# Corded robotic pool cleaner

**Who and why**
- For owners of private pools who are tired of brushing and vacuuming by hand.
- We sell it under our consumer brand; a contract manufacturer makes it. Owners clean it themselves, and dealers repair it.

**What it does**
- Scrubs and vacuums floor, walls and waterline, down to 3 m.
- Travels at 15 m/min or more.
- Holds at least 2.5 litres of debris and keeps back grains of 10 microns.
- Is emptied from above without tools.

**Power and cable**
- 24 V at the robot, 130 W in normal cleaning.
- Fed from a 230 V socket (CEE 7/7) through a supply box beside the pool.
- Floating cable of 17 to 25 m, which must not wind itself up.

**Size and handling**
- Robot within 480 x 450 x 350 mm, cable entry included, for a garden cupboard.
- Complete set at most 11 kg.
- Handle takes 200 N as the robot is lifted out full of water.
- Most of that water is gone within 15 seconds.

**Environment and safety**
- Robot sealed to IP68; chlorinated water of 5 to 36 °C; strong sun.
- With the robot closed, a child's finger can't reach the pump through the outlet (5.6 mm probe, IEC 61032).

**Volume, cost, maker**
- 20,000 a year.
- Factory cost of about €190, for a shelf price under €700.
- The maker is a plastics moulder with its own assembly line.
- The tooling budget has no room for left-hand and right-hand versions of a part.
- Assembly is by hand, with screwdrivers and small presses.

**Design reasoning**

**What holds it on a wall**

I start with the wall, because it is the hardest demand. A robot under water has little weight to press its tyres on anything, so the pump must do it: water drawn in below and thrown out of the top pushes the robot onto its surface. I expect 12 to 16 m³/h, still to be tested. Through a 64 mm outlet (3,217 mm²) the thrust is density x flow² / area, or 3.5 to 6 N. The flooded robot must therefore weigh very little. I trim it to about 2.5 N with foam floats high in the sides and a 0.8 mm stainless sheet low in the hull. At the weakest jet the tyres then need a friction of 2.5 / 3.5 = 0.71. That is thin.

The jet has to act in the middle, so that all four tyres share it. This settles the layout. One large basket over the motors would be simpler to empty, but only 110 mm remain between the motor box's lid and the underside of the deck, and the pump needs most of that. I put the pump in the centre and a basket in front of and behind it, each over its own inlet. Beside its pleated panel each basket holds about 0.17 + 0.49 + 0.78 = 1.4 litres, taken in three slices of height.

**One shape for both sides**

The budget excludes handed parts, and €190 leaves little for tools. So the body has the same outline front and rear, and a half turn makes the right side into the left. Lids, end panels, side plates, covers, floats and baskets each serve twice from one tool.

The drives lie on the middle line. Two 36 mm planetary gear motors, 110.5 mm long, lie end to end with 5 mm between their tails. Side by side they would allow a narrower robot, but would take the shafts off the middle, and each belt would run unequally to its front and rear rollers. With seals, belts and covers the sides stand 400 mm apart, and small side rollers bring the width to 428 mm.

**Traction**

It steers by the difference of two speeds, so each axle carries two half rollers that turn separately on one 8 mm rod. Each has a 90 mm foam tyre and a finned TPE brush on an ABS tube. At 60 rpm the tyre covers π x 0.09 x 60 = 17 m/min.

In water the tyres slip long before the motors tire. The worst case is dry ground: with the whole set's 9.5 kg on the tyres and a friction of 0.8, each side needs 93 x 0.8 / 2 x 0.045 = 1.7 N m. The motors are rated at 3 N m and peak at 4.

Four motors would add two sealed shafts and their cost. Gears of about the pulleys' size would need three idlers to each roller, twelve in all. One toothed belt a side, HTD 5M and 15 mm wide, does it with two guide wheels on its back. At 4 N m it pulls 4 / 0.0191 = 209 N, over about seven teeth of the drive pulley. The guides sit on eccentric pins that set the tension, so no sprung tensioner is needed. Pulleys and guide wheels are acetal, which runs in water without grease.

**Keeping 3 m of water out**

Apart from the potted lamp, only one box in the robot stays dry; everything round it floods. At 3 m the pressure is 0.029 MPa, and the PC-ABS box's 3.5 mm floor over an 88 mm span sees about 0.5 x 0.029 x (88 / 3.5)² = 9 MPa. Its lid closes on an O-ring with twelve screws.

Each shaft leaves through a cap with a 608 bearing between two lip seals. The caps are PBT-GF30, bored after moulding, since the bearing and both seals need one straight bore without draft. The shafts are ground to 7.98 mm, so a fitter slides the finished cap on by hand and no press loads the motor's own bearings.

The pump motor takes 24 x 3.9 = 94 W and gives 73 W at 2,800 rpm. Some 20 W must leave as heat, so its flange is die-cast aluminium, powder coated. Its fixing screws pass through into the plastic tower and don't cut threads in the coated flange.

**Shell, filters, handle**

The top shell, side covers and handle are ASA for the sun, the hull is ABS, the lids and end panels polycarbonate, and the side plates PP-GF30, because they carry the bearings. At 20,000 a year all are injection moulded. I keep main walls from 2 to about 3 mm and draw side holes with slides.

The lids latch by hand and the baskets lift out. At 0.05 bar of suction a lid of about 0.27 x 0.1 m is pulled in with 135 N, so it comes to rest on two ribs of the filter cover. Four silicone valves in the hull open over 6,470 mm² of slots; at 0.1 m of head they pass about 5 litres a second.

With a lid open and its basket out, a hand could reach the turning impeller from below, through the 15 mm between the pump cap's arms and the duct. A guard of PBT-GF30 therefore stands there, under the pump cap's four screws. Its slots are 5 mm wide and its rim stays 3 mm below the duct, too little for a child's finger. Together they leave the water about 3,000 mm². At 16 m³/h it passes at 1.5 m/s, which costs about 0.01 bar, so the flow is to be tested with the guard in place.

The handle is a hollow ASA bow in two halves. With 100 N at each pivot and the hand spread over 80 mm, the grip bends with 100 x (151 - 20) = 13 N m. Its rear half alone has about 400 mm³ of section modulus, so it would see 33 MPa; with both halves sharing it is half that.

**Twenty-five metres of cable**

With 1.5 mm² cores, 25 m there and back is 0.58 ohm. At 5.4 A that loses 3.1 V, so the supply gives 27 V. The converter is a bought, isolated 200 W unit that passes its heat into the box's floor through an aluminium sheet.

A swivel with a bought slip ring sits in the cable. Only one lip seal there has a turning surface to seal; the O-rings sit in joints that don't move. The cable enters the deck through a bought spiral gland and ends, after a slack turn, in a sealed plug on the dry box. The lamp has its own plug, so the shell lifts off for service.

**Assembly and service**

The dry box is built and tested with air first. It goes loosely into the hull; then come the top shell, rollers and side plates, whose noses centre on the seal caps. Only then are the box's feet tightened. Pulleys, guides and belts follow from outside, then lower covers, filters, lids, handle and upper covers. A belt is changed by taking off one lower cover and the three discs that close its pulleys, and slackening its guides. The outlet grille comes out with a screwdriver, to clear the impeller.

**Check against the brief**

- Floor, walls and waterline: to be tested. The grip on walls depends on the real flow and trim. At the waterline each 0.1 litre lifted out adds 1 N, which the friction sum leaves out. How high it may climb has to be worked out; if the tyres slip, the ballast must get thinner or the flow grow.
- Speed: met, 17 m/min at the motors' rated speed.
- Debris: met, about 2.9 litres with both baskets full to the brim.
- Fineness: missed. The pleated panels are rated at 5 microns, but the felt in the baskets' front walls has no rating yet and must be ordered at 10 or finer, and the lids have no seals. I estimate that 2 m³/h slips past the filters there, up to a sixth of the flow. Before release two things have to be worked out: a soft seal round each lid's edge, past its hinges and latches, and another way out for the air that leaves there as the robot sinks, which lets no unfiltered water in. Then this is to be tested.
- Emptying without tools: met. The handle must be swung forward for the rear basket.
- 24 V: met within a volt in normal cleaning: at 5.4 A, 24.9 V with 17 m of cable and 23.9 V with 25 m. With all three motors at their rating, 7 A leaves 22.9 V at 25 m.
- 130 W: to be measured. The pump leaves 36 W, half of what the two drives take at their rating.
- Mains plug and cable: the plug is met, CEE 7/7. The cable isn't shown: the model draws only a few metres, and 17 to 25 m must still be specified. To float at 10 mm thick it must weigh under 78 g a metre, 27 g of it copper, so the sheath has to be chosen for that. The swivel's free turning is to be tested.
- Size: met, 428 x 400 x 312 mm with the spiral gland upright; the raised handle reaches 289 mm.
- Mass: to be weighed. 9.5 kg is specified for the set.
- 200 N: to be tested, with jerks. For a steady pull the calculation leaves room: the grip sees 33 MPa at worst and ASA yields at about 45, but a jerk could use that up, so how the two halves share the load has to be worked out. The pivots load the shell's wall with 100 / (16 x 2.8) = 2.2 MPa, and three screws a side pass it on, of which the middle one, under the pivot, takes 100 N at most.
- Draining: a few seconds by calculation, to be tested with the valves' real lift.
- IP68, chlorinated water, temperature and sun: to be tested. Chlorine attacks acetal in time, so the handle's locks, the wheels, the pulleys and the swivel need a long soak under load.
- Finger guard: met in size, as the largest circle through a guarded cell is 5.1 mm. Whether the bars hold when the probe is pressed hard is to be tested.
- Cost: not costed. The shared tools, two drive motors instead of four and single dry box serve it.

Two more weaknesses stay open. No switch senses an open lid, so the owner must switch off first. If that is forgotten, the pump guard keeps fingers from the impeller; whether its bars hold when the 5.6 mm probe is pressed hard is to be tested. And without its baskets the lids lose their support, so the robot must not run empty. A magnet in each basket, read by a sensor in the dry box, must stop the pump whenever a basket is out; neither is in the model yet. The model still lacks the lids' soft seals and the other way out for the air.

design.py (build123d, millimetres) builds the pieces and their assembly, and ends with product, the parts list, where each made piece names the folder of its shop programs. Its other words: bodies: what moves as one, the first standing still; joins: how the copies of a body hold; joints: a tree, each at 0 in the pose drawn; after: joints that move first; holds_by: the pair that keeps a setting, or hand, or load; stops: copies that meet at the end of a range; couples: gears, screws, belts and cables; followers: pushed along until they touch; rolls: how it runs on the floor; springs: their two ends; cables: drawn only; order: each copy with the way it comes from, and how far; show: about six seconds of the product at work; comes_out: pulls right out; along: threaded on before the wire is fixed; limbs: a latch, tab or flap that bends as part of its piece; carries: the load of its use; yearly: how many are made in a year; spec: the ratings, loads, sizes and flows of such a product; drives: what moves each axis. Part 1 of 4:

FILE: design.py
"""Corded robotic pool cleaner with its cable swivel and supply box. Front is -y; right and left are as seen from the front."""

import math
from functools import cache

from build123d import *


# An outline is a list of corners (u, v) or (u, v, radius). "Half" outlines are mirrored about u = 0.
WALL = 2.5
DRAFT = 1
FINE_DRAFT = 0.6
PLAY = 0.3  # between mouldings
CORNER_R, ROOT_R = 1.25, 0.6  # inside corners between walls, and at the feet of ribs and bosses
GATE_ROOM = 0.7  # over what a gate leaves standing
BOSS_D, PILOT_D, CLEAR_D = 9, 3.3, 4.6  # for 4.2 tapping screws
HARD_PILOT_D = 3.7  # at its mouth, in glass-filled plastics and aluminium
SMALL_BOSS_D, SMALL_PILOT_D, SMALL_CLEAR_D = 6.5, 2.3, 3.3  # for 2.9 tapping screws

# Skin of the top shell, the lids and the end panels: half sections (y, z) at three stations x
DECK_Z = 216
SKIN_MIDDLE = [(72, DECK_Z, 200), (155, 208, 30), (169, 165, 100), (180, 60)]
SKIN_EDGE_X, SKIN_EDGE = 134, [(72, DECK_Z, 160), (132, 207, 30), (154, 165, 100), (162, 60)]
SKIN_END_X, SKIN_END = 156, [(74, 212.5, 60), (112, 198, 26), (141, 161, 60), (151, 60)]
BODY_X = 152  # side walls of shell and hull
SEAM_Z = 96  # the shell stands on the hull here
SIDE_WALL = 2  # at the seam; the core's draft thickens it
DECK_Y = 47
OUTLET_D, OUTLET_MOUTH_D, OUTLET_Z = 64, 80, 210
DECK_PORT_X = 73  # strain relief to the left, status lamp to the right
RELIEF_PAD_D, RELIEF_PAD_H = 37, 1.5
DUCT_SCREWS = [(34, -32), (-34, 32)]
LAMP_SCREWS = [(0, -26), (0, 26)]
DECK_BOSS_Z = 205
DECK_RIB_Y, DECK_RIB_T, DECK_RIB_Z = 42.3, 1.65, 190  # along both edges of the deck
CROSS_RIB_X, CROSS_RIB_Z = 21, 200  # each side of the strain relief
SHELL_SCREWS = [(-100, 128), (0, 128), (100, 128)]

# Filter lids and end panels: half outlines (x, z) from the front
LID_OUTLINE = [(141, 230), (137, 200, 20), (111, 161, 8)]
LID_RECESS = LID_OUTLINE + [(25, 161), (22, 159.5)]  # with room for a fingernail under the lid's edge
LID_WINDOW = [(131.5, 230), (131, 201, 14), (109, 167, 5)]
LID_Y = 49  # the slits behind the ears let the air out of the body as it sinks
HEEL_X, HEEL_Y = 133, 47.6
DECK_BEVEL = [(-47.3, 215.9), (-45.1, 213), (-47.3, 213)]
HEEL = [(-52, DECK_Z + 1), (-HEEL_Y, DECK_Z + 1), (-HEEL_Y, DECK_Z), (2.3 - HEEL_Y, DECK_Z - 3), (-52, DECK_Z - 3)]  # its scarf comes up under the deck's bevel as the lid shuts
EAR_X, EAR_Y = 139, 79.5
HINGE_Y, HINGE_Z, HINGE_PIN_D, HINGE_PIN_L = 63.5, 206, 3, 12
LID_SWING = round(2 * math.degrees(math.atan2(HINGE_Y - DECK_Y, DECK_Z - HINGE_Z)) - 0.1, 1)  # until it leans on the deck
HINGE_NOTCH_Z, HINGE_NOTCH_R = 189, 16
HINGE_EYE_R, HINGE_FLANKS, HINGE_ROOT = 3.8, (15, 63), (-81, 186)  # the finger that carries the pin; its flanks in degrees
HINGE_LUG = [(-72, 220), (-68.5, 201, 4), (-58.5, 201, 4), (-55, 220)]
EAR_SKIRT = [(-EAR_Y, 220), (-EAR_Y + 0.5, 187.5, 14), (-LID_Y - 0.5, 187.5, 14), (-LID_Y, 220)]  # covers the hinge's notch
LATCH_Y, LATCH_W = 100, 16
LATCH_TAB = [(128.8, 222), (129.2, 192), (130, 192), (130.7, 194), (130.9, 222)]
LATCH_EYE_Z, LATCH_EYE = 198, (11, 4.4)
LATCH_NOSE = [(131.2, 208), (131, 199.4), (130, 197.6), (130, 197), (131, 196), (133, 196), (133.4, 208)]
LATCH_NOSE_W, LATCH_TAPER = LATCH_EYE[0] - 2, 4  # at its root; the mould shuts in line with its tapered sides
PANEL_OUTLINE = [(88, 131, 6), (105, 85)]
PANEL_RECESS, PANEL_LAP = 0.4, 5

# Hull
HULL_WALL = 3
FLOOR_Z = 16
HULL_SECTION = [(200, 110), (200, SEAM_Z - HULL_WALL), (106.5, SEAM_Z - HULL_WALL, 46), (105, FLOOR_Z, 8)]  # half, (y, z); arched over the rollers
HULL_PLAN = [(0, 193, 520), (SKIN_EDGE_X, 159), (BODY_X, 150)]  # a quarter, (x, y)
HULL_SCREWS = [(-58, 34), (58, 34), (-84, 82), (84, 82)]
INLET_Y, INLET_L, INLET_W, INLET_TOP = 86, 160, 21, 23
PANEL_PROPS_X = 60
PANEL_PROP = [(-169, SEAM_Z - 1), (-166.5, 123), (-164, 123), (-152, SEAM_Z - 1)]
DRAINS = [(x, y) for x in (-117, 117) for y in (-35, 35)]
DRAIN_D, DRAIN_SLOTS, DRAIN_SPOKES, DRAIN_SPOKE_W = 64, [(8, 16.5), (19.5, 28)], 6, 3  # two rings of slots, by their radii
PEG_D, PEG_HEAD_D = 5, 6.4
SCRAPER_Y, SCRAPER_L, SCRAPER_PEGS = 51, 168, (-70, 0, 70)
BALLAST, BALLAST_R, BALLAST_HOLE_D = (176, 72, 0.8), 8, 5.5  # trims the flooded robot to about 2.5 N
BALLAST_PEGS = [(-50, 0), (50, 0)]
FORK_X, FORK_REACH, FORK_T, FORK_MOUTH, FORK_THROAT_Z, FORK_TOP = 106.4, 116, 2.4, 13, 43, 58  # catches a basket's tongue
FORK_RAMP = [(106.2, FORK_TOP), (111.5, FORK_TOP + 14), (112.7, FORK_TOP + 14), (113.4, FORK_TOP)]  # (x, z); leads the basket in lengthwise

# Side plates and covers: outlines (y, z)
PLATE_X, PLATE_WALL, PLATE_RIM_X = 160, 3, 169
PLATE_EAR = [(112, 136, 6), (114, 100)]  # half
BUMPER_Z, BUMPER_T, BUMPER = 111, 3, [(146, 30, 24), (147, -1)]  # half, (y, height over the plate)
LOWER_RIM_X, LOWER_RIM = 191, [(147, 104, 3), (200, 35, 32), (163, 4, 30), (112, 18, 80)]  # half
LOWER_FACE_X, LOWER_FACE = 200, [(126, 102, 3), (171, 42, 16), (149, 29, 14), (106, 36, 80)]  # half
LOWER_SCREWS = [(-112, 93), (112, 93), (-81, 53), (81, 53)]
CORNER_PAD, CORNER_PAD_H = [(205, 84), (148, 46, 14), (140, 0), (205, 0)], 1.2  # raised over each nose of the lower cover
CASE_VENTS, CASE_DRAINS, CASE_HOLE_D = [(y, 97.5) for y in (-132, -45, 45, 132)], [(-155, 14.5), (155, 14.5)], 6  # flood and empty the belt case
NOSE_D, NOSE_X = 34.4, 136  # the side plate's nose centres on the seal cap
LOWER_WELL_D, LOWER_BOSS_X = 10.5, 189.5
UPPER_RIM_X, UPPER_RIM = 187, [(0, 152, 22), (54, 204, 4), (105, 200, 6), (145, 167, 6), (147, 119, 3)]  # half
UPPER_FACE_X, UPPER_FACE = 196, [(0, 130, 30), (64, 188, 4), (90, 187, 6), (122, 163, 6), (124, 120.5, 3)]  # half
UPPER_X = BODY_X + 0.5
UPPER_SCREWS, UPPER_WELL_D = [(-79, 170), (79, 170)], 7.2
UPPER_VENT_X, UPPER_VENT_Y, UPPER_VENT_L = 162, 67, 25  # a slot in the top, beside each hinge
SIDE_ROLLER_X, SIDE_ROLLER_Y, SIDE_ROLLER_Z = 204, 64, 30
SIDE_ROLLER_D, SIDE_ROLLER_L, SIDE_ROLLER_RIBS, SIDE_PIN_D, SIDE_PIN_L = 20, 22, 5, 4, 30
SIDE_LABEL, SIDE_LABEL_AT = (90, 52), (-4, 69)
LABEL_T, LABEL_R = 0.2, 1

# Handle: half outline (x, z) about its pivot
PIVOT_Z, HANDLE_TILT = 185, 40
HANDLE_SWING = 45  # each way to its stops, just past the outer detents
HANDLE_OUTER = [(96, 104, 20), (188, 70, 30), (188, 0)]
HANDLE_INNER = [(93, 86, 10), (163, 61, 12), (165, 0)]
HANDLE_HALF, HANDLE_WALL, HANDLE_BEVEL = 13, 2.2, 2.5
HUB_D, HUB_X, HUB_END_X = 39, 154, 188
HANDLE_VENTS, HANDLE_VENT_Z, HANDLE_VENT_D = (-73, 0, 73), 97, 2.5
HANDLE_SCREWS = [(-176, 52), (-120, 86), (-37, 95), (37, 95), (120, 86), (176, 52)]
LOCK_D, LOCK_T, LOCK_TAB_W, LOCK_TAB_L = 33.4, 3, 10, 41
LOCK_X = HUB_END_X + 0.5 - LOCK_T
PIVOT_D, PIVOT_PAD_X, LOCK_SLIT = 16, 153.5, 16
LOCK_BARB, LOCK_CATCH_X, LOCK_TIP_X = 1, BODY_X - 3.2, BODY_X - 7  # the pin's prongs snap behind the shell's wall, so that the bow can't spread off its pivots
DETENT_R, DETENT_BALL_D, DETENT_DEPTH = 13.5, 6, 0.8
DETENT_SPRING, DETENT_FREE_L = (5.6, 0.7), 34  # outside, wire
STOP_W, STOP_R = 4, 22.6

# Rollers: z runs along the axle from the robot's middle
AXLE_Y, TYRE_D = 155, 90
AXLE_Z = TYRE_D / 2
TYRE_FROM, TYRE_TO, RIM_D = 120, 157, 68
TYRE_GRIP = 1  # it is stretched on by this much a side
TUBE_FROM, TUBE_TO, TUBE_D = 0.4, 118, 52
TUBE_KEYS, WHEEL_SPOKES, SPOKE_T, WEB_Z = 3, 6, 2.4, TUBE_TO + WALL
FLOOD_D, FLOOD_R = 9.5, 15  # holes through the wheel's web and the tube's floor: the rollers fill and empty
BRUSH_D, BRUSH_ROWS, BRUSH_FINS = 89.6, 18, 6
BRUSH_WALL, BRUSH_GRIP = 2.2, 0.55  # over and under the tube's face
AXLE_D, AXLE_L, AXLE_CHAMFER = 8, 328, 1
JOURNAL_D, BEARING_D, BEARING_W, SHOULDER_D = 15, 28, 7, 18  # bearing 6902
HEX_AF, HEX_L = 11.2, 21.5

# Belt drive, HTD 5M
BELT_PITCH, BELT_W, BELT_TEETH, BELT_BACK, BELT_LAND = 5, 15, 152, 1.17, 0.57
PULLEY_TEETH, PULLEY_FLANGE_D, PULLEY_FACE_Z, PULLEY_L = 24, 42, 5.5, 22
PITCH_R = PULLEY_TEETH * BELT_PITCH / (2 * math.pi)
PULLEY_X = PLATE_X + BEARING_W
BELT_X = PULLEY_X + (PULLEY_FACE_Z + PULLEY_L) / 2
RETAINER_T = 2
DRIVE_Z = 66
GUIDE_Y, GUIDE_Z, GUIDE_D, GUIDE_L = 34, 73.6, 24, 18
# The guide pins are eccentric and tension the belt: each is drawn out 3 mm, turned by a 4 mm key and pushed home into a twelve-point socket.
GUIDE_PIN_D, GUIDE_STUB_D, GUIDE_THROW, GUIDE_HEX_AF, GUIDE_HEX_L, KEY_AF = 10, 7, 1.5, 11, 3, 4
GUIDE_SET = 30  # degrees of the throw under the level, at the middle of its range
GUIDE_FROM, GUIDE_TO = BELT_X - GUIDE_L / 2 - PLAY, BELT_X + GUIDE_L / 2 + PLAY
ADAPTOR_FROM = 144.5

# Motor box
BOX_X, BOX_Y, BOX_R, BOX_WALL = 100, 44, 10, 3.5
BOX_FOOT_Z = FLOOR_Z + HULL_WALL + BALLAST[2]
BOX_BOTTOM_Z, BOX_TOP_Z = 28, 100
BOX_FLANGE = (222, 110, 8)
BOX_SCREWS = [(x, y) for x in (-84, -28, 28, 84) for y in (-50, 50)] + [(x, y) for x in (-106, 106) for y in (-32, 32)]
BOX_FEET = [(x, y) for x in (-80, 80) for y in (-28, 28)]
BOX_SEAL = (2 * BOX_X - 1.4, 2 * BOX_Y - 1.4, BOX_R - 0.7)  # middle line of the O-ring
BOX_CORD = 2.5
PORT_X, PORT_D, PORT_LAND_D = 116, 38.4, 47
CAP_SIZE, CAP_T, CAP_H, CAP_PITCH = 54, 4, 23.5, 42
CAP_SCREWS = [(u * CAP_PITCH / 2, v * CAP_PITCH / 2) for u in (-1, 1) for v in (-1, 1)]
CAP_PILOT_D = 34.4
RING_D, RING_CORD = 40, 2  # O-ring 40 x 2
SHAFT_D, SHAFT_FLAT, SEAL_D, SEAL_W = 8, 7, 22, 7  # bearing 608 and lip seals 8 x 22 x 7
SHAFT_SLIP = 0.02  # the motors' shafts are ground to f7: a cap slides on by hand, and no press loads a motor's own bearings
SHIM_D, SHIM_T = 16, 1  # shim ring DIN 988, on the bearing's outer ring: it keeps the outer seal off the inner ring
MOTOR_PCD, MOTOR_BOSS_D, MOTOR_FLOOR = 28, 22, 3  # face of a 36 mm planetary gear motor, four M3
HOLDER_SPIGOT = 3
GEAR_MOTOR_D, GEARBOX_L, GEAR_MOTOR_L, GEAR_SHAFT_L = 36, 39.5, 110.5, 51
PUMP_MOTOR_D, PUMP_MOTOR_L, PUMP_SHAFT_L = 63, 61, 47
TOWER_Z, TOWER_D, TOWER_RING_D, TOWER_PITCH = 148, 66, 68, 62
TOWER_SCREWS = [(u * TOWER_PITCH / 2, v * TOWER_PITCH / 2) for u in (-1, 1) for v in (-1, 1)]
PUMP_FLANGE_SIZE, PUMP_FLANGE_H, POWDER, DIE_DRAFT = 76, 8, 0.08, 3
PUMP_CAP_D, PUMP_ARM_W = 52, 16
POWER_PORT, LAMP_PORT = (-DECK_PORT_X, 20), (DECK_PORT_X, 0)  # sealed sockets in the lid
POWER_THREAD, LAMP_THREAD = 20, 12
BOARD_T, BOARD_R = 1.6, 3
CONTROL_BOARD, CONTROL_Z = (150, 72), 38.5
CONTROL_SCREWS = [(x, y) for x in (-68, 68) for y in (-30, 30)]
SUPPLY_SOCKET, PUMP_SOCKET, DRIVE_SOCKET, LAMP_SOCKET = (-50, -28), (46, -28), (9, 29), (50, 29)
SOCKET_H, POWER_PITCH = 7, 3.96  # JST VH

# Pump
IMPELLER_Z, IMPELLER_D, IMPELLER_HUB_D, IMPELLER_H, BLADES = 181, 63.6, 15, 17, 4
BLADE_SECTIONS = [(5, 3.4, 6), (20, 13, 7), (33, 20, 6.5)]  # radius, half chord seen from above, half rise
BLADE_LEAN = 4  # of the mould's steps between the blades
DUCT_D, DUCT_Z = 67, 175
GRILLE_D, GRILLE_T, GRILLE_RIM, GRILLE_PITCH, GRILLE_BAR = OUTLET_D - 0.4, 3, 1.8, 12.5, 1.8
GUARD_BAR, GUARD_H = 1.3, 2  # under the middle of each row of cells, against a child's finger (5.6 mm probe of IEC 61032)
GRILLE_CATCHES, GRILLE_BARB, GRILLE_ARM = 3, 0.7, 32  # sprung arms in its rim, in degrees: a screwdriver frees it, to clear the impeller
FUNNEL_FOOT_D, DUCT_COLLAR_D = 69, 71.4
GRILLE_Z = OUTLET_Z - 1.5 - GRILLE_T
PUMP_GUARD_D, PUMP_GUARD_BORE, PUMP_GUARD_Z, PUMP_GUARD_T, PUMP_GUARD_FOOT = 76, 30.8, 9, 3, 2  # under the impeller, against fingers when a lid is open and its basket out
PUMP_GUARD_SLOTS, PUMP_GUARD_SPOKES, PUMP_GUARD_SPOKE_W = [(17.3, 22.3), (23.9, 28.9), (30.5, 35.5)], 8, 2  # rings of slots, by their radii

# Status lamp
LENS_D, LENS_TOP_Z, LENS_WALL = 37, 222, 2
LENS_Z = DECK_BOSS_Z - WALL
LAMP_BOARD_D, LAMP_BOARD_Z = 32.6, 6

# Filter baskets: rows of z, half length, rear y, front y
BASKET_ROWS = [(INLET_TOP, 104, 67.6, 100.4), (62, 105, 67.2, 101), (118, 106.5, 66.6, 139), (178, 108, 66, 141)]
BASKET_WALL, BASKET_R = 2, 5
BASKET_WINDOWS, BASKET_WINDOW_W, BASKET_WINDOW_PITCH = 4, 42, 48
BASKET_FRONT_LIGHTS = [(90, 34), (148, 42)]  # middle z, height
BASKET_REAR_LIGHTS = [(66, 62), (134, 62)]
MESH, SHEET_R = (196, 52, 0.5), 2
PACK, PACK_BAR = (197, 145, 7), 8
FLAP, FLAP_Y, FLAP_PEG_Y, FLAP_PEGS, FLAP_PEG_D = (170, 28, 1.5), 83.9, 73, (-60, 0, 60), 3  # 50 Shore A; shut, it bears the water in the lifted robot
FLAP_CLAMP = (160, 6.4, 2)
TAB_Y, TAB_W, TAB_EYE_Z, TAB_EYE = 103, 22, 163.2, (11, 6.8)  # a finger pulls a tab of the cover off its lug
COVER_TAB = [(107, 180), (107, 178), (108.3, 178), (108.55, 157), (113, 148), (114.5, 148.8), (110.35, 157.4), (110.1, 180)]  # (x, z)
BASKET_LUG = [(106.5, 160), (109.7, 160.05), (109.7, 161), (107.5, 166.2), (106.5, 166.2)]  # (x, z)
COVER_LIP = 3.5
REBATE, REBATE_H, REBATE_DRAFT, COVER_BRIM = 0.8, 5, 2, 0.6  # the cover's skirts lap the basket's rebated rim, and hold its walls in against the pump's pressure
GRIP_TOP_Z = 209.8
COVER_RIB_X = 36  # by two ribs across the grip, the shut lid holds the basket upright on its inlet, and they bear the lid's heel against the pump's suction
COVER_RIB = [(-137, 179), (-134, 207, 3), (-78, 212.5), (-68, 213.1, 2), (-67, 179)]  # (y, z); its top follows the lid
TONGUE_X, TONGUE_Y, TONGUE_T, TONGUE_TOP = 111, 84, 2, 58  # it slides down into the hull's fork

# Cable
CABLE_D, MAINS_D, LAMP_CABLE_D, CORE_D = 10, 7, 4, 2.4
RELIEF_H, RELIEF_NUT_H, SPIRAL_Z, SPIRAL_TURNS = 94, 24, 26, 6

# Swivel: z runs from its left end
SWIVEL_AT, SWIVEL_YAW, SWIVEL_L = (-426, -119, 95), 5, 184
SLEEVE_L, SLEEVE_LIP, SLEEVE_WEB, SLEEVE_R = 57.5, 2.5, 28, 23.5
SLEEVE_WELL_R = 15.5  # inside the ribs: room for a slotted gland socket
SLEEVE_HOLE_D, SLEEVE_HOLE_Z = 2.5, 51
SWIVEL_END = SLEEVE_WEB + WALL
SWIVEL_JOINT = 103
SWIVEL_RIBS = 6
# Inside, a holder plugs the housing and a driver the rotor, each on an O-ring that stands still; only a lip seal on the driver's 12 mm spigot turns
PLUG_T, SPIGOT_D, SWIVEL_KEY = 2, 12, 3
SWIVEL_MOUTH = SWIVEL_JOINT - 2 * PLUG_T - PLAY
SWIVEL_CATCH, SWIVEL_SEAL_Z, SWIVEL_STEP = SWIVEL_MOUTH - 4, SWIVEL_MOUTH + PLUG_T - SEAL_W, 74
SLIP_RING_D, SLIP_RING_L, STUB_L = 22, 28, 9
SLIP_RING_TO = SWIVEL_SEAL_Z - 3
THRUST_WASHER = (42, 46, 1)
SLEEVE_RING, SWIVEL_RING, ROTOR_RING = (20, 1.5), (35, 2), (30, 1.5)  # O-rings
RING_LEAD, RING_LEAD_ANGLE = 1.5, 20  # lead-in of the radial O-rings' seats, to ISO 3601-2
SWIVEL_SHOULDER, ROTOR_SHOULDER = SWIVEL_MOUTH - RING_LEAD, SWIVEL_JOINT + RING_LEAD  # each plug's shoulder pushes its ring past the lead-in

# Supply box, about its middle on the floor
SUPPLY_AT = (-6, -362, 0)
SUPPLY = (238, 146, 32)
SUPPLY_TUB, SUPPLY_TUB_X = (198, 120, 20), 7
SUPPLY_SHELF_Z, SUPPLY_SEAM_Z, SUPPLY_TOP_Z = 28, 40, 70
SUPPLY_GROOVE, SUPPLY_GROOVE_W = (212, 122, 22), 3
SUPPLY_SCREWS = [(x, y) for x in (-104, 104) for y in (-57, 57)]
SUPPLY_POCKET = (70, 19, 4)  # wide, high, deep
SUPPLY_RIM, GASKET, GASKET_DEPTH = 4.4, 2, 1.35
LOOP_W, LOOP_REACH, LOOP_BAR, LOOP_H = 66, 22, 7, 8
CORDS = [(-36, CABLE_D), (20, MAINS_D)]  # y, cord
CLAMP_X, CLAMP_Z, CLAMP_PITCH, SADDLE_PITCH, CORD_BITE = -103, 45, 18, 10, 0.6  # each cord is bent between two saddles and a rib
CLAMP_SCREWS = [(CLAMP_X, y + side * CLAMP_PITCH / 2) for y, _ in CORDS for side in (-1, 1)]
MAINS_BAY, MAINS_ROOF_X = (-12, 41), -38  # the cord clamp walls and roofs the mains terminals off from the low-voltage cores
MAINS_WALL = [(-107, 46), (-106.7, 31), (-88.3, 31), (-87, 6), (-58, 6), (-57.5, 20), (-44.5, 20), (-44, 46)]  # (x, z)
OVERLAY = (184, 92, 8)
KEYS = [(-47, 1, 26), (-1, -7, 16), (38, -7, 16)]  # x, y, diameter
LIGHTS, LIGHT_D = [(-8, 7), (6, 7), (31, 7), (45, 7)], 3
KEYPAD, KEYPAD_X, KEYPAD_T = (128, 44, 4), -3, 1.2
KEYPAD_SEAL = (125, 41, 2.5)  # middle line of the mat's tongue
KEY_FRAME, KEY_FRAME_X, KEY_FRAME_T = (141, 68, 6), 3.5, 1.8  # presses the mat's tongue home
KEY_BOARD, KEY_BOARD_Z, SWITCH_H = (150, 84), 51.5, 5
KEY_BOARD_SCREWS = [(x, y) for x in (-60, 20) for y in (-28, 28)] + [(68, 0)]
KEY_INLET_Y, KEY_OUTLET_Y, XT30_PITCH = 6, -8, 5  # a JST VH from the converter and an XT30 to the robot: neither lead fits the other's socket
CONVERTER, CONVERTER_Z, CONVERTER_BASE = (127, 76.2, 35), 8.5, 3
SPREADER, SPREADER_R, SPREADER_HOLE_D, HEAT_PAD = (186, 108, 2), 14, 8, (100, 70, 4.5)  # lead the converter's heat into the whole floor
CONVERTER_SCREWS = [(x, y) for x in (-57.8, 57.8) for y in (-32.4, 32.4)]
TERMINAL_STEP, TERMINAL_Z = 13, 11
TERMINALS = {"live": (-57, 21), "neutral": (-57, 13), "earth": (-57, 5), "plus": (57, -6), "minus": (57, -16)}
SUPPLY_LABEL, SUPPLY_LABEL_AT = (77, 14), (-25, 13)
PLUG_AT = (141, -246, 20)

RAISED = (Align.CENTER, Align.CENTER, Align.MIN)
SUNK = (Align.CENTER, Align.CENTER, Align.MAX)
HALF_TURN = Rot(0, 0, 180)
BOTH = (Pos(), HALF_TURN)  # right and left, or front and rear


# ---------------------------------------------------------------- sketch and feature helpers


def slope(degrees):
    return math.tan(math.radians(degrees))


def whole(half):
    """An outline from its half."""
    return [(-p[0], *p[1:]) for p in reversed(half) if p[0]] + list(half)


def oblong(length, width, radius=0, u=0, v=0):
    return [(u + a * length / 2, v + b * width / 2, radius) for a, b in ((-1, -1), (1, -1), (1, 1), (-1, 1))]


def hexagon(flats):
    return [(flats / math.sqrt(3) * math.cos(k * math.pi / 3), flats / math.sqrt(3) * math.sin(k * math.pi / 3)) for k in range(6)]


def inset(outline, by):
    """The outline with all its sides moved inward."""
    corners = [Vector(*p[:2]) for p in outline]
    turn = math.copysign(1, sum(a.cross(b).Z for a, b in zip(corners, corners[1:] + corners[:1])))
    moved = []
    for k, p in enumerate(outline):
        come, go = (corners[k] - corners[k - 1]).normalized(), (corners[(k + 1) % len(corners)] - corners[k]).normalized()
        shift = Vector(-come.Y - go.Y, come.X + go.X) * (turn * by / (1 + come.dot(go)))
        radius = p[2] if len(p) > 2 else 0
        moved.append((p[0] + shift.X, p[1] + shift.Y, radius and max(radius - math.copysign(1, come.cross(go).Z * turn) * by, 0.4)))
    return moved


def border(outline, plane=Plane.XY, height=lambda v: 0):
    """The wire of an outline, with its corners rounded."""
    corners, rounds, edges = [Vector(*p[:2]) for p in outline], [], []
    for k, p in enumerate(outline):
        here, radius = corners[k], p[2] if len(p) > 2 else 0
        back, on = (corners[k - 1] - here).normalized(), (corners[(k + 1) % len(corners)] - here).normalized()
        half = math.acos(max(back.dot(on), -1)) / 2
        reach = radius / math.tan(half)
        points = [here + back * reach, here + (back + on).normalized() * (radius / math.sin(half) - radius), here + on * reach] if radius else [here]
        rounds.append([plane.from_local_coords((q.X, q.Y, height(q.Y))) for q in points])
    for points, following in zip(rounds, rounds[1:] + rounds[:1]):
        edges += [Edge.make_three_point_arc(*points)] if len(points) == 3 else []
        edges.append(Edge.make_line(points[-1], following[0]))
    return Wire(edges)


def sketch(outline, plane=Plane.XY):
    return Face(border(outline, plane))


def stack(plane, *levels):
    """A faceted body through (height, outline) levels."""
    return Solid.make_loft([border(outline, plane.offset(height)) for height, outline in levels], ruled=True)


def rounded_stack(plane, mouth, shoulder, floor):
    """A room through these three levels, rounded at its shoulder and round its floor."""
    def toward(start, end, part):
        return start[0] + part * (end[0] - start[0]), [tuple(u + part * (v - u) for u, v in zip(p, q)) for p, q in zip(start[1], end[1])]

    def bend(start, corner, end):
        return Solid.make_loft([border(outline, plane.offset(height)) for height, outline in (start, toward(toward(start, end, 0.5), corner, 0.45), end)])

    wall, bevel = CORNER_R / (shoulder[0] - mouth[0]), CORNER_R / (floor[0] - shoulder[0])
    below, above, last = toward(shoulder, mouth, wall), toward(shoulder, floor, bevel / 2), toward(floor, shoulder, bevel)
    return stack(plane, mouth, below).fuse(bend(below, shoulder, above), stack(plane, above, last), bend(last, floor, (floor[0], inset(floor[1], CORNER_R))), glue=True)


def prism(outline, start, end, draft=0, plane=Plane.XY):
    """An extrusion from start to end that narrows toward its end by the draft."""
    if not draft:
        return Solid.extrude(sketch(outline, plane.offset(start)), plane.z_dir * (end - start))
    return stack(plane, (start, outline), (end, inset(outline, abs(end - start) * slope(draft))))


def blade(outline, plane, thickness, root, draft=FINE_DRAFT):
    """A rib of that outline, centred on the plane, that thins with its distance from v = root."""
    return Solid.make_loft([border(outline, plane, lambda v: side * (thickness / 2 - abs(v - root) * slope(draft))) for side in (-1, 1)], ruled=True)


def ring(outline, width, start, end, draft=0):
    """A rib or groove along a closed middle line."""
    return prism(inset(outline, -width / 2), start, end, draft) - prism(inset(outline, width / 2), start, end, -draft)


def turned(outline):
    """A body of revolution about z from its outline (r, z)."""
    return Solid.revolve(sketch(outline, Plane.XZ), 360, Axis.Z)


def post(d, start, end, draft=DRAFT):
    """A round boss or core pin along z that narrows toward its end."""
    return turned([(0, start), (d / 2, start), (d / 2 - abs(end - start) * slope(draft), end), (0, end)])


def pin(d, start, end):
    return post(d, start, end, 0)


def boss(d, foot, top, draft=DRAFT):
    """A post that stands with a rounded root on the wall at its foot."""
    sunk, skirt = foot - math.copysign(0.5, top - foot), d / 2 + ROOT_R + 0.1
    return turned([(0, sunk), (skirt, sunk), (skirt, foot), (d / 2, foot, ROOT_R), (d / 2 - abs(top - foot) * slope(draft), top), (0, top)])


def level(shape, z, axis=Axis.Z):
    """The edges that lie at that height."""
    return shape.edges().filter_by(lambda edge: all(abs((edge @ along).dot(axis.direction) - z) < 0.01 for along in (0, 0.5, 1)))


def roots(shape, z, axis=Axis.Z):
    """The edges round all that stands on a wall at that height."""
    return [edge for face in shape.faces() if len(level(face, z, axis)) == len(face.edges()) for wire in face.inner_wires() for edge in wire.edges()]


def groove(bore, cord, face, way):
    """The groove for an O-ring in a face: 24% squeeze."""
    inner, outer, floor = bore / 2 - 0.1 * cord, bore / 2 + 1.3 * cord, face + way * 0.76 * cord
    return turned([(inner, face), (outer, face), (outer - 0.1, floor), (inner + 0.1, floor)])


def on_side(points):
    """Places (y, z) whose own z is the product's x."""
    return [Location(Plane.YZ) * Pos(*p) for p in points]


def on_both_sides(points):
    return [side * place for side in BOTH for place in on_side(points)]


def with_mirror(shape, plane=Plane.YZ):
    return [shape, shape.mirror(plane)]


def d_section(play=0):
    """The section of a motor shaft at its flat."""
    with BuildSketch() as section:
        Circle(SHAFT_D / 2 + play)
        with Locations((SHAFT_FLAT + play, 0)):
            Rectangle(SHAFT_D, SHAFT_D, mode=Mode.SUBTRACT)
    return section.sketch


# ---------------------------------------------------------------- body


@cache
def skin(depth):
    """All that lies deeper than this under the outer skin."""
    def section(x, half, steep=1):
        return border(inset(whole(half), depth * steep), Plane.YZ.offset(x))

    middle = Solid.make_loft([section(-SKIN_EDGE_X, SKIN_EDGE, 1.05), section(0, SKIN_MIDDLE), section(SKIN_EDGE_X, SKIN_EDGE, 1.05)])
    end = Solid.make_loft([section(SKIN_EDGE_X, SKIN_EDGE, 1.05), section(SKIN_END_X, SKIN_END, 1.15)], ruled=True)
    return middle.fuse(*with_mirror(end), glue=True)


def from_front(half, grow, rear_y, front_y=200):
    return prism(inset(whole(half), -grow), rear_y, front_y, plane=Plane.XZ)


def shell_core(wall):
    """The room between the shell's side walls."""
    return blade(oblong(400, 200, v=SEAM_Z + 80), Plane.YZ, 2 * (BODY_X - wall), SEAM_Z - 20, 0.55)


def rounded_sides(room, radius):
    """The room with its corners along both side walls rounded."""
    sides = room.faces().sort_by(Axis.X)
    return room.solid().fillet(radius, sides[0].edges() + sides[-1].edges())


def hinge_finger():
    """Its round tip is centred on the hinge pin."""
    (upper, lower), (y, z) = HINGE_FLANKS, HINGE_ROOT
    tip = Vector(-HINGE_Y, HINGE_Z) + Vector(HINGE_EYE_R / math.sin(math.radians(lower - upper) / 2), 0).rotate(Axis.Z, (upper + lower) / 2)
    return [(y, z), (y, tip.Y - (tip.X - y) * slope(upper)), (tip.X, tip.Y, HINGE_EYE_R), (tip.X - (tip.Y - z) / slope(lower), z)]


def hinge_notches():
    """Where the lids' ears swing through the shell."""
    notch = prism([(-EAR_Y - 0.5, 225), (-EAR_Y - 0.5, HINGE_NOTCH_Z), (-DECK_Y, HINGE_NOTCH_Z, HINGE_NOTCH_R), (-DECK_Y, 225)], EAR_X - 0.5, SKIN_END_X + 1, plane=Plane.YZ)
    finger = prism(hinge_finger(), BODY_X - 3.2, SKIN_END_X + 2, plane=Plane.YZ)
    return [end * side for end in BOTH for side in with_mirror(notch - finger)]


def latch_noses():
    return [end * side for end in BOTH for side in with_mirror(blade(LATCH_NOSE, Plane.XZ.offset(LATCH_Y), LATCH_NOSE_W, LATCH_NOSE[0][1], LATCH_TAPER))]


def shell_side_holes():
    """What the mould's slides pierce in the shell's side walls."""
    inside = BODY_X - 5
    return ([place * pin(PIVOT_D + PLAY, inside, PLATE_X) for place in on_both_sides([(0, PIVOT_Z)])]
            + [place * pin(PILOT_D, inside, PLATE_X) for place in on_both_sides(SHELL_SCREWS)]
            + [place * pin(SMALL_PILOT_D, BODY_X - 0.5, PLATE_X) for place in on_both_sides(UPPER_SCREWS)]
            + [place * pin(HINGE_PIN_D + 0.2, inside, PLATE_X) for place in on_both_sides([(-HINGE_Y, HINGE_Z), (HINGE_Y, HINGE_Z)])])


def outlet_funnel():
    return turned([(0, OUTLET_Z - 2), (OUTLET_D / 2, OUTLET_Z - 2), (OUTLET_D / 2, OUTLET_Z), (OUTLET_MOUTH_D / 2, DECK_Z), (OUTLET_MOUTH_D / 2, DECK_Z + 1), (0, DECK_Z + 1)])


def relief_hole():
    """For the M20 entry thread."""
    return Pos(-DECK_PORT_X, 0) * post(20.5, DECK_Z + 2, DECK_Z - 4)


def deck_ribs():
    def section(tip):  # its rounded root runs out into the deck
        half, root = DECK_RIB_T / 2, DECK_Z - WALL
        return whole([(half - (root - tip) * slope(FINE_DRAFT), tip), (half, root - 0.3, ROOT_R), (half + 1.5, root + 0.3)])

    long = Pos(0, DECK_RIB_Y) * prism(section(DECK_RIB_Z), 1 - BODY_X, BODY_X - 1, plane=Plane.YZ) & skin(1)
    cross = prism(section(CROSS_RIB_Z), -DECK_RIB_Y, DECK_RIB_Y, plane=Plane.XZ)
    return with_mirror(long, Plane.XZ) + [Pos(side * CROSS_RIB_X - DECK_PORT_X, 0) * cross for side in (-1, 1)]


def make_top_shell():
    recess = from_front(LID_RECESS, 0.5, EAR_Y + 0.5) - skin(WALL + 0.1)
    ledge = from_front(LID_RECESS, 3, EAR_Y + 0.5) - skin(2 * WALL + 0.1)
    room = rounded_sides(skin(WALL) & shell_core(SIDE_WALL - 0.2), CORNER_R).cut(*with_mirror(ledge, Plane.XZ))
    with BuildPart() as shell:
        add(skin(0))
        add(prism(oblong(2 * BODY_X, 400), SEAM_Z, DECK_Z + 10), mode=Mode.INTERSECT)
        add(room, mode=Mode.SUBTRACT)
        for opening in (recess, from_front(LID_WINDOW, 0, DECK_Y), from_front(LID_OUTLINE, 0.5, DECK_Y, EAR_Y + 0.5), from_front(PANEL_OUTLINE, PLAY, 140)):
            add(with_mirror(opening, Plane.XZ), mode=Mode.SUBTRACT)
        add(with_mirror(prism(DECK_BEVEL, -HEEL_X - 0.6, HEEL_X + 0.6, plane=Plane.YZ), Plane.XZ), mode=Mode.SUBTRACT)
        add(hinge_notches(), mode=Mode.SUBTRACT)
        add(latch_noses())
        add(deck_ribs())
        # deck: outlet funnel, pad of the strain relief, lamp hole, and the bosses under them
        add(turned([(0, GRILLE_Z + GRILLE_T), (FUNNEL_FOOT_D / 2, GRILLE_Z + GRILLE_T), (OUTLET_MOUTH_D / 2 + 1.5, DECK_Z - 2), (0, DECK_Z - 2)]))
        add(outlet_funnel(), mode=Mode.SUBTRACT)
        with Locations((-DECK_PORT_X, 0)):
            add(post(RELIEF_PAD_D + 2, DECK_Z - 0.5, DECK_Z + RELIEF_PAD_H, 35))
        add(relief_hole(), mode=Mode.SUBTRACT)
        with Locations((DECK_PORT_X, 0)):
            add(pin(LENS_D + 2 * PLAY, DECK_Z - 4, DECK_Z + 1), mode=Mode.SUBTRACT)
            with Locations(*LAMP_SCREWS):
                add(post(SMALL_BOSS_D, DECK_Z - 2, DECK_BOSS_Z))
                add(pin(SMALL_PILOT_D, DECK_BOSS_Z, DECK_Z - 2), mode=Mode.SUBTRACT)
        with Locations(*DUCT_SCREWS):
            add(post(SMALL_BOSS_D, DECK_Z - 2, DECK_BOSS_Z))
            add(pin(SMALL_PILOT_D, DECK_BOSS_Z, DECK_Z - 2), mode=Mode.SUBTRACT)
        # sides: bosses for the side plates and upper covers, and the handle's pivot with three detents
        with Locations(*on_both_sides(SHELL_SCREWS)):
            add(boss(BOSS_D, BODY_X, PLATE_X))
        with Locations(*on_both_sides(UPPER_SCREWS)):
            add(boss(SMALL_BOSS_D, BODY_X, PLATE_X))
        with Locations(*on_both_sides([(0, PIVOT_Z)])):
            add(post(HUB_D + 1, BODY_X - 0.5, PIVOT_PAD_X, 20))
            add(post(PIVOT_D + 2.5, PIVOT_PAD_X, BODY_X, 5), mode=Mode.SUBTRACT)
            with PolarLocations(DETENT_R, 3, -90 - HANDLE_TILT, 3 * HANDLE_TILT):
                with Locations((0, 0, PIVOT_PAD_X - DETENT_DEPTH + DETENT_BALL_D / 2)):
                    Sphere(DETENT_BALL_D / 2, mode=Mode.SUBTRACT)
        add(shell_side_holes(), mode=Mode.SUBTRACT)
    return shell.part


def lid_side_holes():
    """The hinge pin's hole and the latch's eye, on both sides."""
    eye = prism(oblong(*LATCH_EYE, 0.6, -LATCH_Y, LATCH_EYE_Z), LATCH_TAB[0][0] - 1, SKIN_END_X + 1, plane=Plane.YZ)
    return with_mirror(eye) + with_mirror(on_side([(-HINGE_Y, HINGE_Z)])[0] * pin(HINGE_PIN_D - 0.02, SKIN_END_X - HINGE_PIN_L - 1, SKIN_END_X + 1))


def make_filter_lid():
    ears = prism([(-EAR_Y, 225), (-EAR_Y, 195), (-LID_Y, 195), (-LID_Y, 225)], -SKIN_END_X - 1, SKIN_END_X + 1, plane=Plane.YZ)
    with BuildPart() as lid:
        add([from_front(LID_OUTLINE, 0, LID_Y), ears, prism(HEEL, -HEEL_X, HEEL_X, plane=Plane.YZ)])
        add(skin(WALL), mode=Mode.SUBTRACT)
        add(with_mirror(blade(HINGE_LUG, Plane.YZ.offset(SKIN_END_X - HINGE_PIN_L + 2), 4.4, 220)))
        add(with_mirror(blade(EAR_SKIRT, Plane.YZ.offset(SKIN_END_X), 6.6, 220)))
        add(with_mirror(blade(LATCH_TAB, Plane.XZ.offset(LATCH_Y), LATCH_W, LATCH_TAB[0][1])))
        add(skin(0), mode=Mode.INTERSECT)
        add(lid_side_holes(), mode=Mode.SUBTRACT)
    return lid.part


def make_end_panel():
    lap = from_front(PANEL_OUTLINE, PANEL_LAP, 140)
    with BuildPart() as panel:
        add(from_front(PANEL_OUTLINE, 0, 140) & skin(PANEL_RECESS))
        add(lap & skin(WALL + 0.2))  # the lap behind the shell's wall
        add(skin(WALL + 2.2).fuse(from_front(PANEL_OUTLINE, -WALL, 130) & skin(PANEL_RECESS + WALL)), mode=Mode.SUBTRACT)
        split(bisect_by=Plane.XY.offset(SEAM_Z))
    return panel.part


def hull_plan(by=0):
    front = whole(HULL_PLAN)
    return inset(front + [(-p[0], -p[1], *p[2:]) for p in front], by)


def hull_room(wall, side_wall):
    return blade(inset(whole(HULL_SECTION[::-1]), wall), Plane.YZ, 2 * (BODY_X - side_wall), HULL_SECTION[0][1])


def drive_notch(by=0):
    """The outline (y, z) of the notch in the hull's side wall, through which the motor box's shaft is lowered."""
    r, top = NOSE_D / 2 + by, SEAM_Z + (1 if by > 0 else by - PLAY)
    return [(-r, DRIVE_Z - r, r - 0.5), (r, DRIVE_Z - r, r - 0.5), (r + 0.3, top, 1), (-r - 0.3, top, 1)]


def hull_side_holes():
    return ([place * pin(PILOT_D, BODY_X - 5, PLATE_X) for place in on_both_sides(HULL_SCREWS)]
            + with_mirror(prism(drive_notch(PLAY), BODY_X - 5, PLATE_X, plane=Plane.YZ)))


def inlet_slots():
    return [end * prism(oblong(INLET_L + 1, INLET_W + 1, 4, v=-INLET_Y), FLOOR_Z, INLET_TOP, 4) for end in BOTH]


def inlet_collar():
    """The basket stands on it."""
    outline, floor = oblong(INLET_L + 6, INLET_W + 5, 6, v=-INLET_Y), FLOOR_Z + HULL_WALL
    with BuildPart() as collar:
        add([prism(inset(outline, -1), floor - 0.5, floor), prism(outline, floor, INLET_TOP, DRAFT)])
        fillet(roots(collar, floor), ROOT_R)
    return collar.part


def basket_fork():
    """A V that leads a basket's tongue into its slot, between two ramps."""
    floor, slot, mouth = FLOOR_Z + HULL_WALL, TONGUE_T / 2 + 0.2, FORK_MOUTH / 2

    def section(z, reach):
        half, side = FORK_T / 2 - (z - floor) * slope(FINE_DRAFT), mouth + FORK_T / 2
        return [(x, y - TONGUE_Y, radius) for y, x, radius in whole([(side + half, FORK_X - half, 1), (side + half, reach, 0.6), (side - half, reach, 0.6), (side - half, FORK_X + half, 1)])]

    with BuildPart() as fork:
        add([prism(oblong(2 * FORK_MOUTH, FORK_MOUTH + 8, 0, FORK_X + 5, -TONGUE_Y), floor - 0.5, floor), stack(Plane.XY, (floor, section(floor, FORK_REACH)), (FORK_TOP, section(FORK_TOP, FORK_REACH - 2)))])
        fillet(roots(fork, floor), ROOT_R)
        add([blade(FORK_RAMP, Plane.XZ.offset(TONGUE_Y + side * (mouth + FORK_T / 2)), FORK_T - 0.9, FORK_TOP) for side in (-1, 1)])
        add(Pos(0, -TONGUE_Y) * prism(whole([(slot, INLET_TOP - 1), (slot + 0.2, FORK_THROAT_Z), (mouth, FORK_TOP)]), FORK_X - 2, FORK_X + 3, plane=Plane.YZ), mode=Mode.SUBTRACT)
    return fork.part


def drain_slots():
    with BuildSketch() as slots:
        for inner, outer in reversed(DRAIN_SLOTS):
            Circle(outer)
            Circle(inner, mode=Mode.SUBTRACT)
        with PolarLocations(DRAIN_D / 4, DRAIN_SPOKES):
            Rectangle(DRAIN_D / 2, DRAIN_SPOKE_W, mode=Mode.SUBTRACT)
    return [Solid.extrude(Pos(x, y, FLOOR_Z) * slot, (0, 0, HULL_WALL)) for x, y in DRAINS for slot in slots.faces()]


def make_hull():
    inside = FLOOR_Z + HULL_WALL
    with BuildPart() as hull:
        extrude(sketch(whole(HULL_SECTION[::-1]), Plane.YZ), amount=BODY_X, both=True)
        add(prism(hull_plan(), 0, SEAM_Z), mode=Mode.INTERSECT)
        add(rounded_sides(hull_room(HULL_WALL, SIDE_WALL + 0.2), HULL_WALL / 2), mode=Mode.SUBTRACT)
        lip = (prism(hull_plan(3.4), SEAM_Z - 1, SEAM_Z + 4, 7) - prism(hull_plan(5.9), SEAM_Z - 1, SEAM_Z + 4, -DRAFT)) & prism(oblong(168, 400), SEAM_Z - 1, SEAM_Z + 4, DRAFT)
        add(lip)  # behind the end panels
        fillet([edge for edge in roots(hull, SEAM_Z) if abs(edge.center().Y) > AXLE_Y], ROOT_R)
        with Locations(*BOTH):
            add(with_mirror(blade(PANEL_PROP, Plane.YZ.offset(PANEL_PROPS_X), 2.2, SEAM_Z - 1)))
            add(inlet_collar())
            add(with_mirror(basket_fork()))
        add(inlet_slots() + drain_slots(), mode=Mode.SUBTRACT)
        with Locations(*BALLAST_PEGS):
            add(post(PEG_D, inside - 1, inside + 2, 3))
        with Locations(*DRAINS, *[(x, SCRAPER_Y) for x in SCRAPER_PEGS]):
            add(pin(PEG_D, FLOOR_Z, inside), mode=Mode.SUBTRACT)
        with Locations(*BOX_FEET):
            add(pin(CLEAR_D, FLOOR_Z, inside), mode=Mode.SUBTRACT)
        with Locations(*on_both_sides(HULL_SCREWS)):
            add(boss(BOSS_D, BODY_X, PLATE_X))
        add(hull_side_holes(), mode=Mode.SUBTRACT)
    return hull.part


def lower_rim(x, by=0):
    """The outline that side plate and lower cover share, at that x."""
    return inset(whole(LOWER_RIM), by - (LOWER_RIM_X - x) * slope(DRAFT))


BEARING_SEATS = [(-AXLE_Y, AXLE_Z), (0, DRIVE_Z), (AXLE_Y, AXLE_Z)]
GUIDES = [(-GUIDE_Y, GUIDE_Z), (GUIDE_Y, GUIDE_Z)]
GUIDE_SEATS = [(side * (GUIDE_Y - GUIDE_THROW * math.cos(math.radians(GUIDE_SET))), GUIDE_Z + GUIDE_THROW * math.sin(math.radians(GUIDE_SET))) for side in (-1, 1)]


def nose_cores():
    """The bore that centres on the seal cap, in line with the drive's bearing, and the pocket over it."""
    tube = on_side([(0, DRIVE_Z)])[0]
    pocket = prism(oblong(NOSE_D - 5.4, SEAM_Z - DRIVE_Z - 14.6, 1, v=(SEAM_Z + DRIVE_Z + 9) / 2), BODY_X - 5, PLATE_X, DRAFT, Plane.YZ)
    pocket = (pocket - tube * post(NOSE_D, PLATE_X, NOSE_X, FINE_DRAFT)).solid()
    return [tube * post(CAP_HUB_D + 0.2, NOSE_X, PLATE_X, FINE_DRAFT), tube * post(CAP_HUB_D + 1.8, NOSE_X, NOSE_X + 1, 45), pocket.fillet(ROOT_R, level(pocket, PLATE_X, Axis.X))]


def make_side_plate():
    face = PLATE_X + PLATE_WALL
    rim = max(corner[1] for corner in lower_rim(face))
    with BuildPart() as plate:
        add(prism(lower_rim(PLATE_X), PLATE_X, PLATE_RIM_X, DRAFT, Plane.YZ))
        add(prism(lower_rim(PLATE_RIM_X, WALL), PLATE_RIM_X, face, DRAFT, Plane.YZ), mode=Mode.SUBTRACT)
        fillet(level(plate, face, Axis.X), ROOT_R)
        add(prism(whole(PLATE_EAR), PLATE_X, face, DRAFT, Plane.YZ))
        add(prism(oblong(2 * BUMPER[1][0] + 2, 15, 2, v=BUMPER_Z - 1), PLATE_X, face, DRAFT, Plane.YZ))
        add(blade(whole(BUMPER), Plane((face, 0, BUMPER_Z), (0, 1, 0), (0, 0, -1)), BUMPER_T, -1))
        for z, way in ((rim, 1), (BUMPER_Z - BUMPER_T / 2, -1), (BUMPER_Z + BUMPER_T / 2, 1)):  # rounded roots along rim and bumper
            root = [(face - 1, z - way), (face + 1, z - way), (face + 1, z - way * 0.05), (face, z, ROOT_R), (face, z + way * 0.7), (face - 1, z + way * 0.7)]
            add(prism(root, 3 - BUMPER[1][0], BUMPER[1][0] - 3, plane=Plane.XZ))
        add([prism(drive_notch(), PLATE_X, BODY_X - 4, FINE_DRAFT, Plane.YZ), on_side([(0, DRIVE_Z)])[0] * post(NOSE_D - 0.1, PLATE_X, NOSE_X, FINE_DRAFT)])  # it closes the hull's notch
        fillet(roots(plate, PLATE_X, Axis.X), ROOT_R)
        add(nose_cores(), mode=Mode.SUBTRACT)
        with Locations(*on_side(BEARING_SEATS)):
            add(boss(BEARING_D + 6, face, PULLEY_X + 2))
            add(turned([(0, PLATE_X), (BEARING_D / 2 + 0.3, PLATE_X), (BEARING_D / 2 - 0.045, PLATE_X + 0.5), (BEARING_D / 2 - 0.045, PULLEY_X),
                        (BEARING_D / 2 - 2, PULLEY_X), (BEARING_D / 2 - 2, PULLEY_X + 2), (0, PULLEY_X + 2)]), mode=Mode.SUBTRACT)
        with Locations(*on_side(GUIDE_SEATS)):
            add(boss(GUIDE_PIN_D + 7, face, GUIDE_FROM))
            add(pin(GUIDE_PIN_D + 0.1, PLATE_X, GUIDE_FROM), mode=Mode.SUBTRACT)
            with PolarLocations(0, 2, 0, 60):
                add(prism(hexagon(GUIDE_HEX_AF + 0.15), GUIDE_FROM - GUIDE_HEX_L, GUIDE_FROM), mode=Mode.SUBTRACT)
        with Locations(*on_side(CASE_VENTS + CASE_DRAINS)):
            add(pin(CASE_HOLE_D, PLATE_X, face), mode=Mode.SUBTRACT)
        with Locations(*on_side(LOWER_SCREWS)):
            add(boss(BOSS_D, face, LOWER_BOSS_X, FINE_DRAFT))
            add(post(HARD_PILOT_D, LOWER_BOSS_X, LOWER_BOSS_X - 13, FINE_DRAFT), mode=Mode.SUBTRACT)
            add(post(PILOT_D + 1.2, PLATE_X, LOWER_BOSS_X - 15), mode=Mode.SUBTRACT)
        with Locations(*on_side(HULL_SCREWS + SHELL_SCREWS)):
            add(pin(CLEAR_D, PLATE_X, face), mode=Mode.SUBTRACT)
    return plate.part

def lower_body(depth, form=stack):
    return form(Plane.YZ, (PLATE_RIM_X, lower_rim(PLATE_RIM_X, depth)), (LOWER_RIM_X - 0.7 * depth, lower_rim(LOWER_RIM_X, depth)), (LOWER_FACE_X - depth, inset(whole(LOWER_FACE), 0.25 * depth)))


SIDE_ROLLERS = [(-SIDE_ROLLER_Y, SIDE_ROLLER_Z), (SIDE_ROLLER_Y, SIDE_ROLLER_Z)]
LUG_T = (SIDE_PIN_L - SIDE_ROLLER_L) / 2 - PLAY


def lower_wells():
    return [place * post(LOWER_WELL_D, LOWER_FACE_X + 1, LOWER_BOSS_X + WALL) for place in on_side(LOWER_SCREWS)]


def roller_windows():
    wide, high = SIDE_ROLLER_L + 2 * PLAY, SIDE_ROLLER_D - 1
    return [stack(Plane.YZ, (LOWER_FACE_X + 1, oblong(wide + 0.3, high, 0, *at)), (LOWER_RIM_X - 1, oblong(wide - 0.1, high - 1.4, 0, *at))) for at in SIDE_ROLLERS]


def roller_pin_holes():
    return [Location(Plane.XZ) * Pos(SIDE_ROLLER_X, z, -y) * pin(SIDE_PIN_D - 0.04, -SIDE_PIN_L / 2 - 1, SIDE_PIN_L / 2 + 1) for y, z in SIDE_ROLLERS]


def make_lower_cover():
    reach = SIDE_ROLLER_X + 8
    lug = [(SIDE_ROLLER_Z - 8.5, LOWER_RIM_X - 1), (SIDE_ROLLER_Z + 9.5, LOWER_RIM_X - 1), (SIDE_ROLLER_Z + 9, LOWER_FACE_X), (SIDE_ROLLER_Z + 1.5, reach - 3, 2), (SIDE_ROLLER_Z - 4.5, reach - 3, 3)]
    with BuildPart() as cover:
        add(lower_body(0))
        add(with_mirror(lower_body(-CORNER_PAD_H) & prism(CORNER_PAD, PLATE_RIM_X, LOWER_FACE_X + 2, 2, Plane.YZ), Plane.XZ))
        for y, _ in SIDE_ROLLERS:
            add([blade(lug, Plane((0, y + side * (SIDE_PIN_L - LUG_T) / 2, 0), (0, 0, 1), (0, 1, 0)), LUG_T + 0.3, LOWER_RIM_X - 1) for side in (-1, 1)])
        add(lower_body(WALL, rounded_stack), mode=Mode.SUBTRACT)
        with Locations(*on_side(LOWER_SCREWS)):
            add(boss(LOWER_WELL_D + 4, LOWER_FACE_X - WALL, LOWER_BOSS_X))
            add(pin(CLEAR_D, LOWER_BOSS_X, LOWER_FACE_X), mode=Mode.SUBTRACT)
        with Locations(*on_side(GUIDE_SEATS)):  # these sockets carry the guide pins' ends, and keep them in their setting
            add(boss(GUIDE_STUB_D + 7, LOWER_FACE_X - WALL, GUIDE_TO + 0.1))
            add(post(GUIDE_STUB_D + 0.45, GUIDE_TO, LOWER_FACE_X - WALL), mode=Mode.SUBTRACT)
        add(lower_wells() + roller_windows() + roller_pin_holes(), mode=Mode.SUBTRACT)
    return cover.part


def upper_body(depth, start=UPPER_X, form=stack):
    rim = whole(UPPER_RIM)
    return form(Plane.YZ, (start, inset(rim, depth - (UPPER_RIM_X - start) * slope(DRAFT))), (UPPER_RIM_X - 0.7 * depth, inset(rim, depth)), (UPPER_FACE_X - depth, inset(whole(UPPER_FACE), 0.5 * depth)))


def upper_wells():
    return [place * post(UPPER_WELL_D, UPPER_FACE_X + 1, PLATE_X + 2, FINE_DRAFT) for place in on_side(UPPER_SCREWS)]


def upper_notches():
    """For the side plate's ear and the lids' ears, and the vents beside these."""
    return [prism(oblong(2 * PLATE_EAR[1][0] + 2, 12, v=UPPER_RIM[-1][1]), UPPER_X - 1, PLATE_X + PLATE_WALL + PLAY, 3, Plane.YZ),
            *[prism(oblong(40, 39.5, 0, side * HINGE_Y, HINGE_Z), UPPER_X - 1, SKIN_END_X + 2, 3, Plane.YZ) for side in (-1, 1)],
            *[prism(oblong(2 * (UPPER_VENT_X - UPPER_X), UPPER_VENT_L, 3.9, UPPER_X, side * UPPER_VENT_Y), HINGE_Z - 10, HINGE_Z) for side in (-1, 1)]]


def make_upper_cover():
    with BuildPart() as cover:
        add(upper_body(0))
        for side in (-1, 1):  # the handle's stops
            with Locations(on_side([(0, PIVOT_Z)])[0] * Rot(0, 0, side * HANDLE_SWING)):
                add(prism(oblong(3, 5, 0, side * (STOP_W / 2 + 1.5), -HUB_D / 2 - 3), UPPER_X, UPPER_RIM_X - 6, FINE_DRAFT))
        add(upper_body(WALL, form=rounded_stack), mode=Mode.SUBTRACT)
        with Locations(*on_side(UPPER_SCREWS)):
            add(boss(UPPER_WELL_D + 3.6, UPPER_FACE_X - WALL, PLATE_X, FINE_DRAFT))
            add(pin(SMALL_CLEAR_D, PLATE_X, PLATE_X + 3), mode=Mode.SUBTRACT)
        add(upper_wells() + upper_notches(), mode=Mode.SUBTRACT)
    return cover.part


FLOAT_X = PLATE_X + PLATE_WALL + 4
FLOAT_STEP_X, FLOAT_STEP_Z = UPPER_X + 1, (137.5, 184)  # between the side plate's ear and the lids' ears it reaches to the shell


def float_holes():
    """Tight on the screw wells."""
    return [place * post(UPPER_WELL_D + 3.2, UPPER_FACE_X, FLOAT_STEP_X - 1, FINE_DRAFT) for place in on_side(UPPER_SCREWS)]


def make_float():
    low, high = FLOAT_STEP_Z
    with BuildPart() as block:
        add(prism(inset(whole(UPPER_RIM), WALL + 0.2), FLOAT_X, FLOAT_STEP_X, DRAFT, Plane.YZ))
        add(prism(oblong(400, high - low, v=(low + high) / 2), FLOAT_X, FLOAT_STEP_X, DRAFT, Plane.YZ), mode=Mode.INTERSECT)
        add(upper_body(WALL + 0.1, FLOAT_X, rounded_stack))
        add(float_holes(), mode=Mode.SUBTRACT)
    return block.part


def make_label(size):
    with BuildPart() as label:
        with BuildSketch():
            RectangleRounded(*size, LABEL_R)
        extrude(amount=LABEL_T)
    return label.part


def make_side_label():
    return make_label(SIDE_LABEL)


def make_supply_label():
    return make_label(SUPPLY_LABEL)


def make_side_roller():
    root, tip, pitch = SIDE_ROLLER_D / 2 - 4.4, SIDE_ROLLER_D / 2, (SIDE_ROLLER_L - 2.4) / (SIDE_ROLLER_RIBS - 1)
    with BuildPart() as roller:
        Cylinder(root, SIDE_ROLLER_L)
        with Locations(*[(0, 0, (k - (SIDE_ROLLER_RIBS - 1) / 2) * pitch) for k in range(SIDE_ROLLER_RIBS)]):
            add(turned([(0, -1.2), (root - 1, -1.2), (tip, -1, 0.8), (tip, 1, 0.8), (root - 1, 1.2), (0, 1.2)]))
        add(with_mirror(post(SIDE_PIN_D + 0.46, SIDE_ROLLER_L / 2, 0, FINE_DRAFT), Plane.XY), mode=Mode.SUBTRACT)
    return roller.part


def make_ballast():
    with BuildPart() as ballast:
        with BuildSketch():
            RectangleRounded(*BALLAST[:2], BALLAST_R)
            with Locations(*BOX_FEET, *BALLAST_PEGS):
                Circle(BALLAST_HOLE_D / 2, mode=Mode.SUBTRACT)
        extrude(amount=BALLAST[2])
    return ballast.part


def barbed_peg():
    """Snaps through the hull's floor."""
    return turned([(0, -0.5), (PEG_D / 2, -0.5), (PEG_D / 2, HULL_WALL), (PEG_HEAD_D / 2, HULL_WALL), (PEG_HEAD_D / 2, HULL_WALL + 0.6), (1.5, HULL_WALL + 4), (0, HULL_WALL + 4)])


def make_drain_valve():
    with BuildPart() as valve:
        revolve(sketch([(0, 0), (DRAIN_D / 2, 0), (DRAIN_D / 2, -0.9), (PEG_D, -2), (0, -2)], Plane.XZ), Axis.Z)
        add(barbed_peg())
    return valve.part


def make_scraper():
    with BuildPart() as scraper:
        add(prism(oblong(SCRAPER_L, 12, 2), 0, -2, DRAFT))
        add(prism(oblong(SCRAPER_L - 4, 2.4), -2, 3 - FLOOR_Z, 3))
        with Locations(*[(x, 0) for x in SCRAPER_PEGS]):
            add(barbed_peg())
    return scraper.part
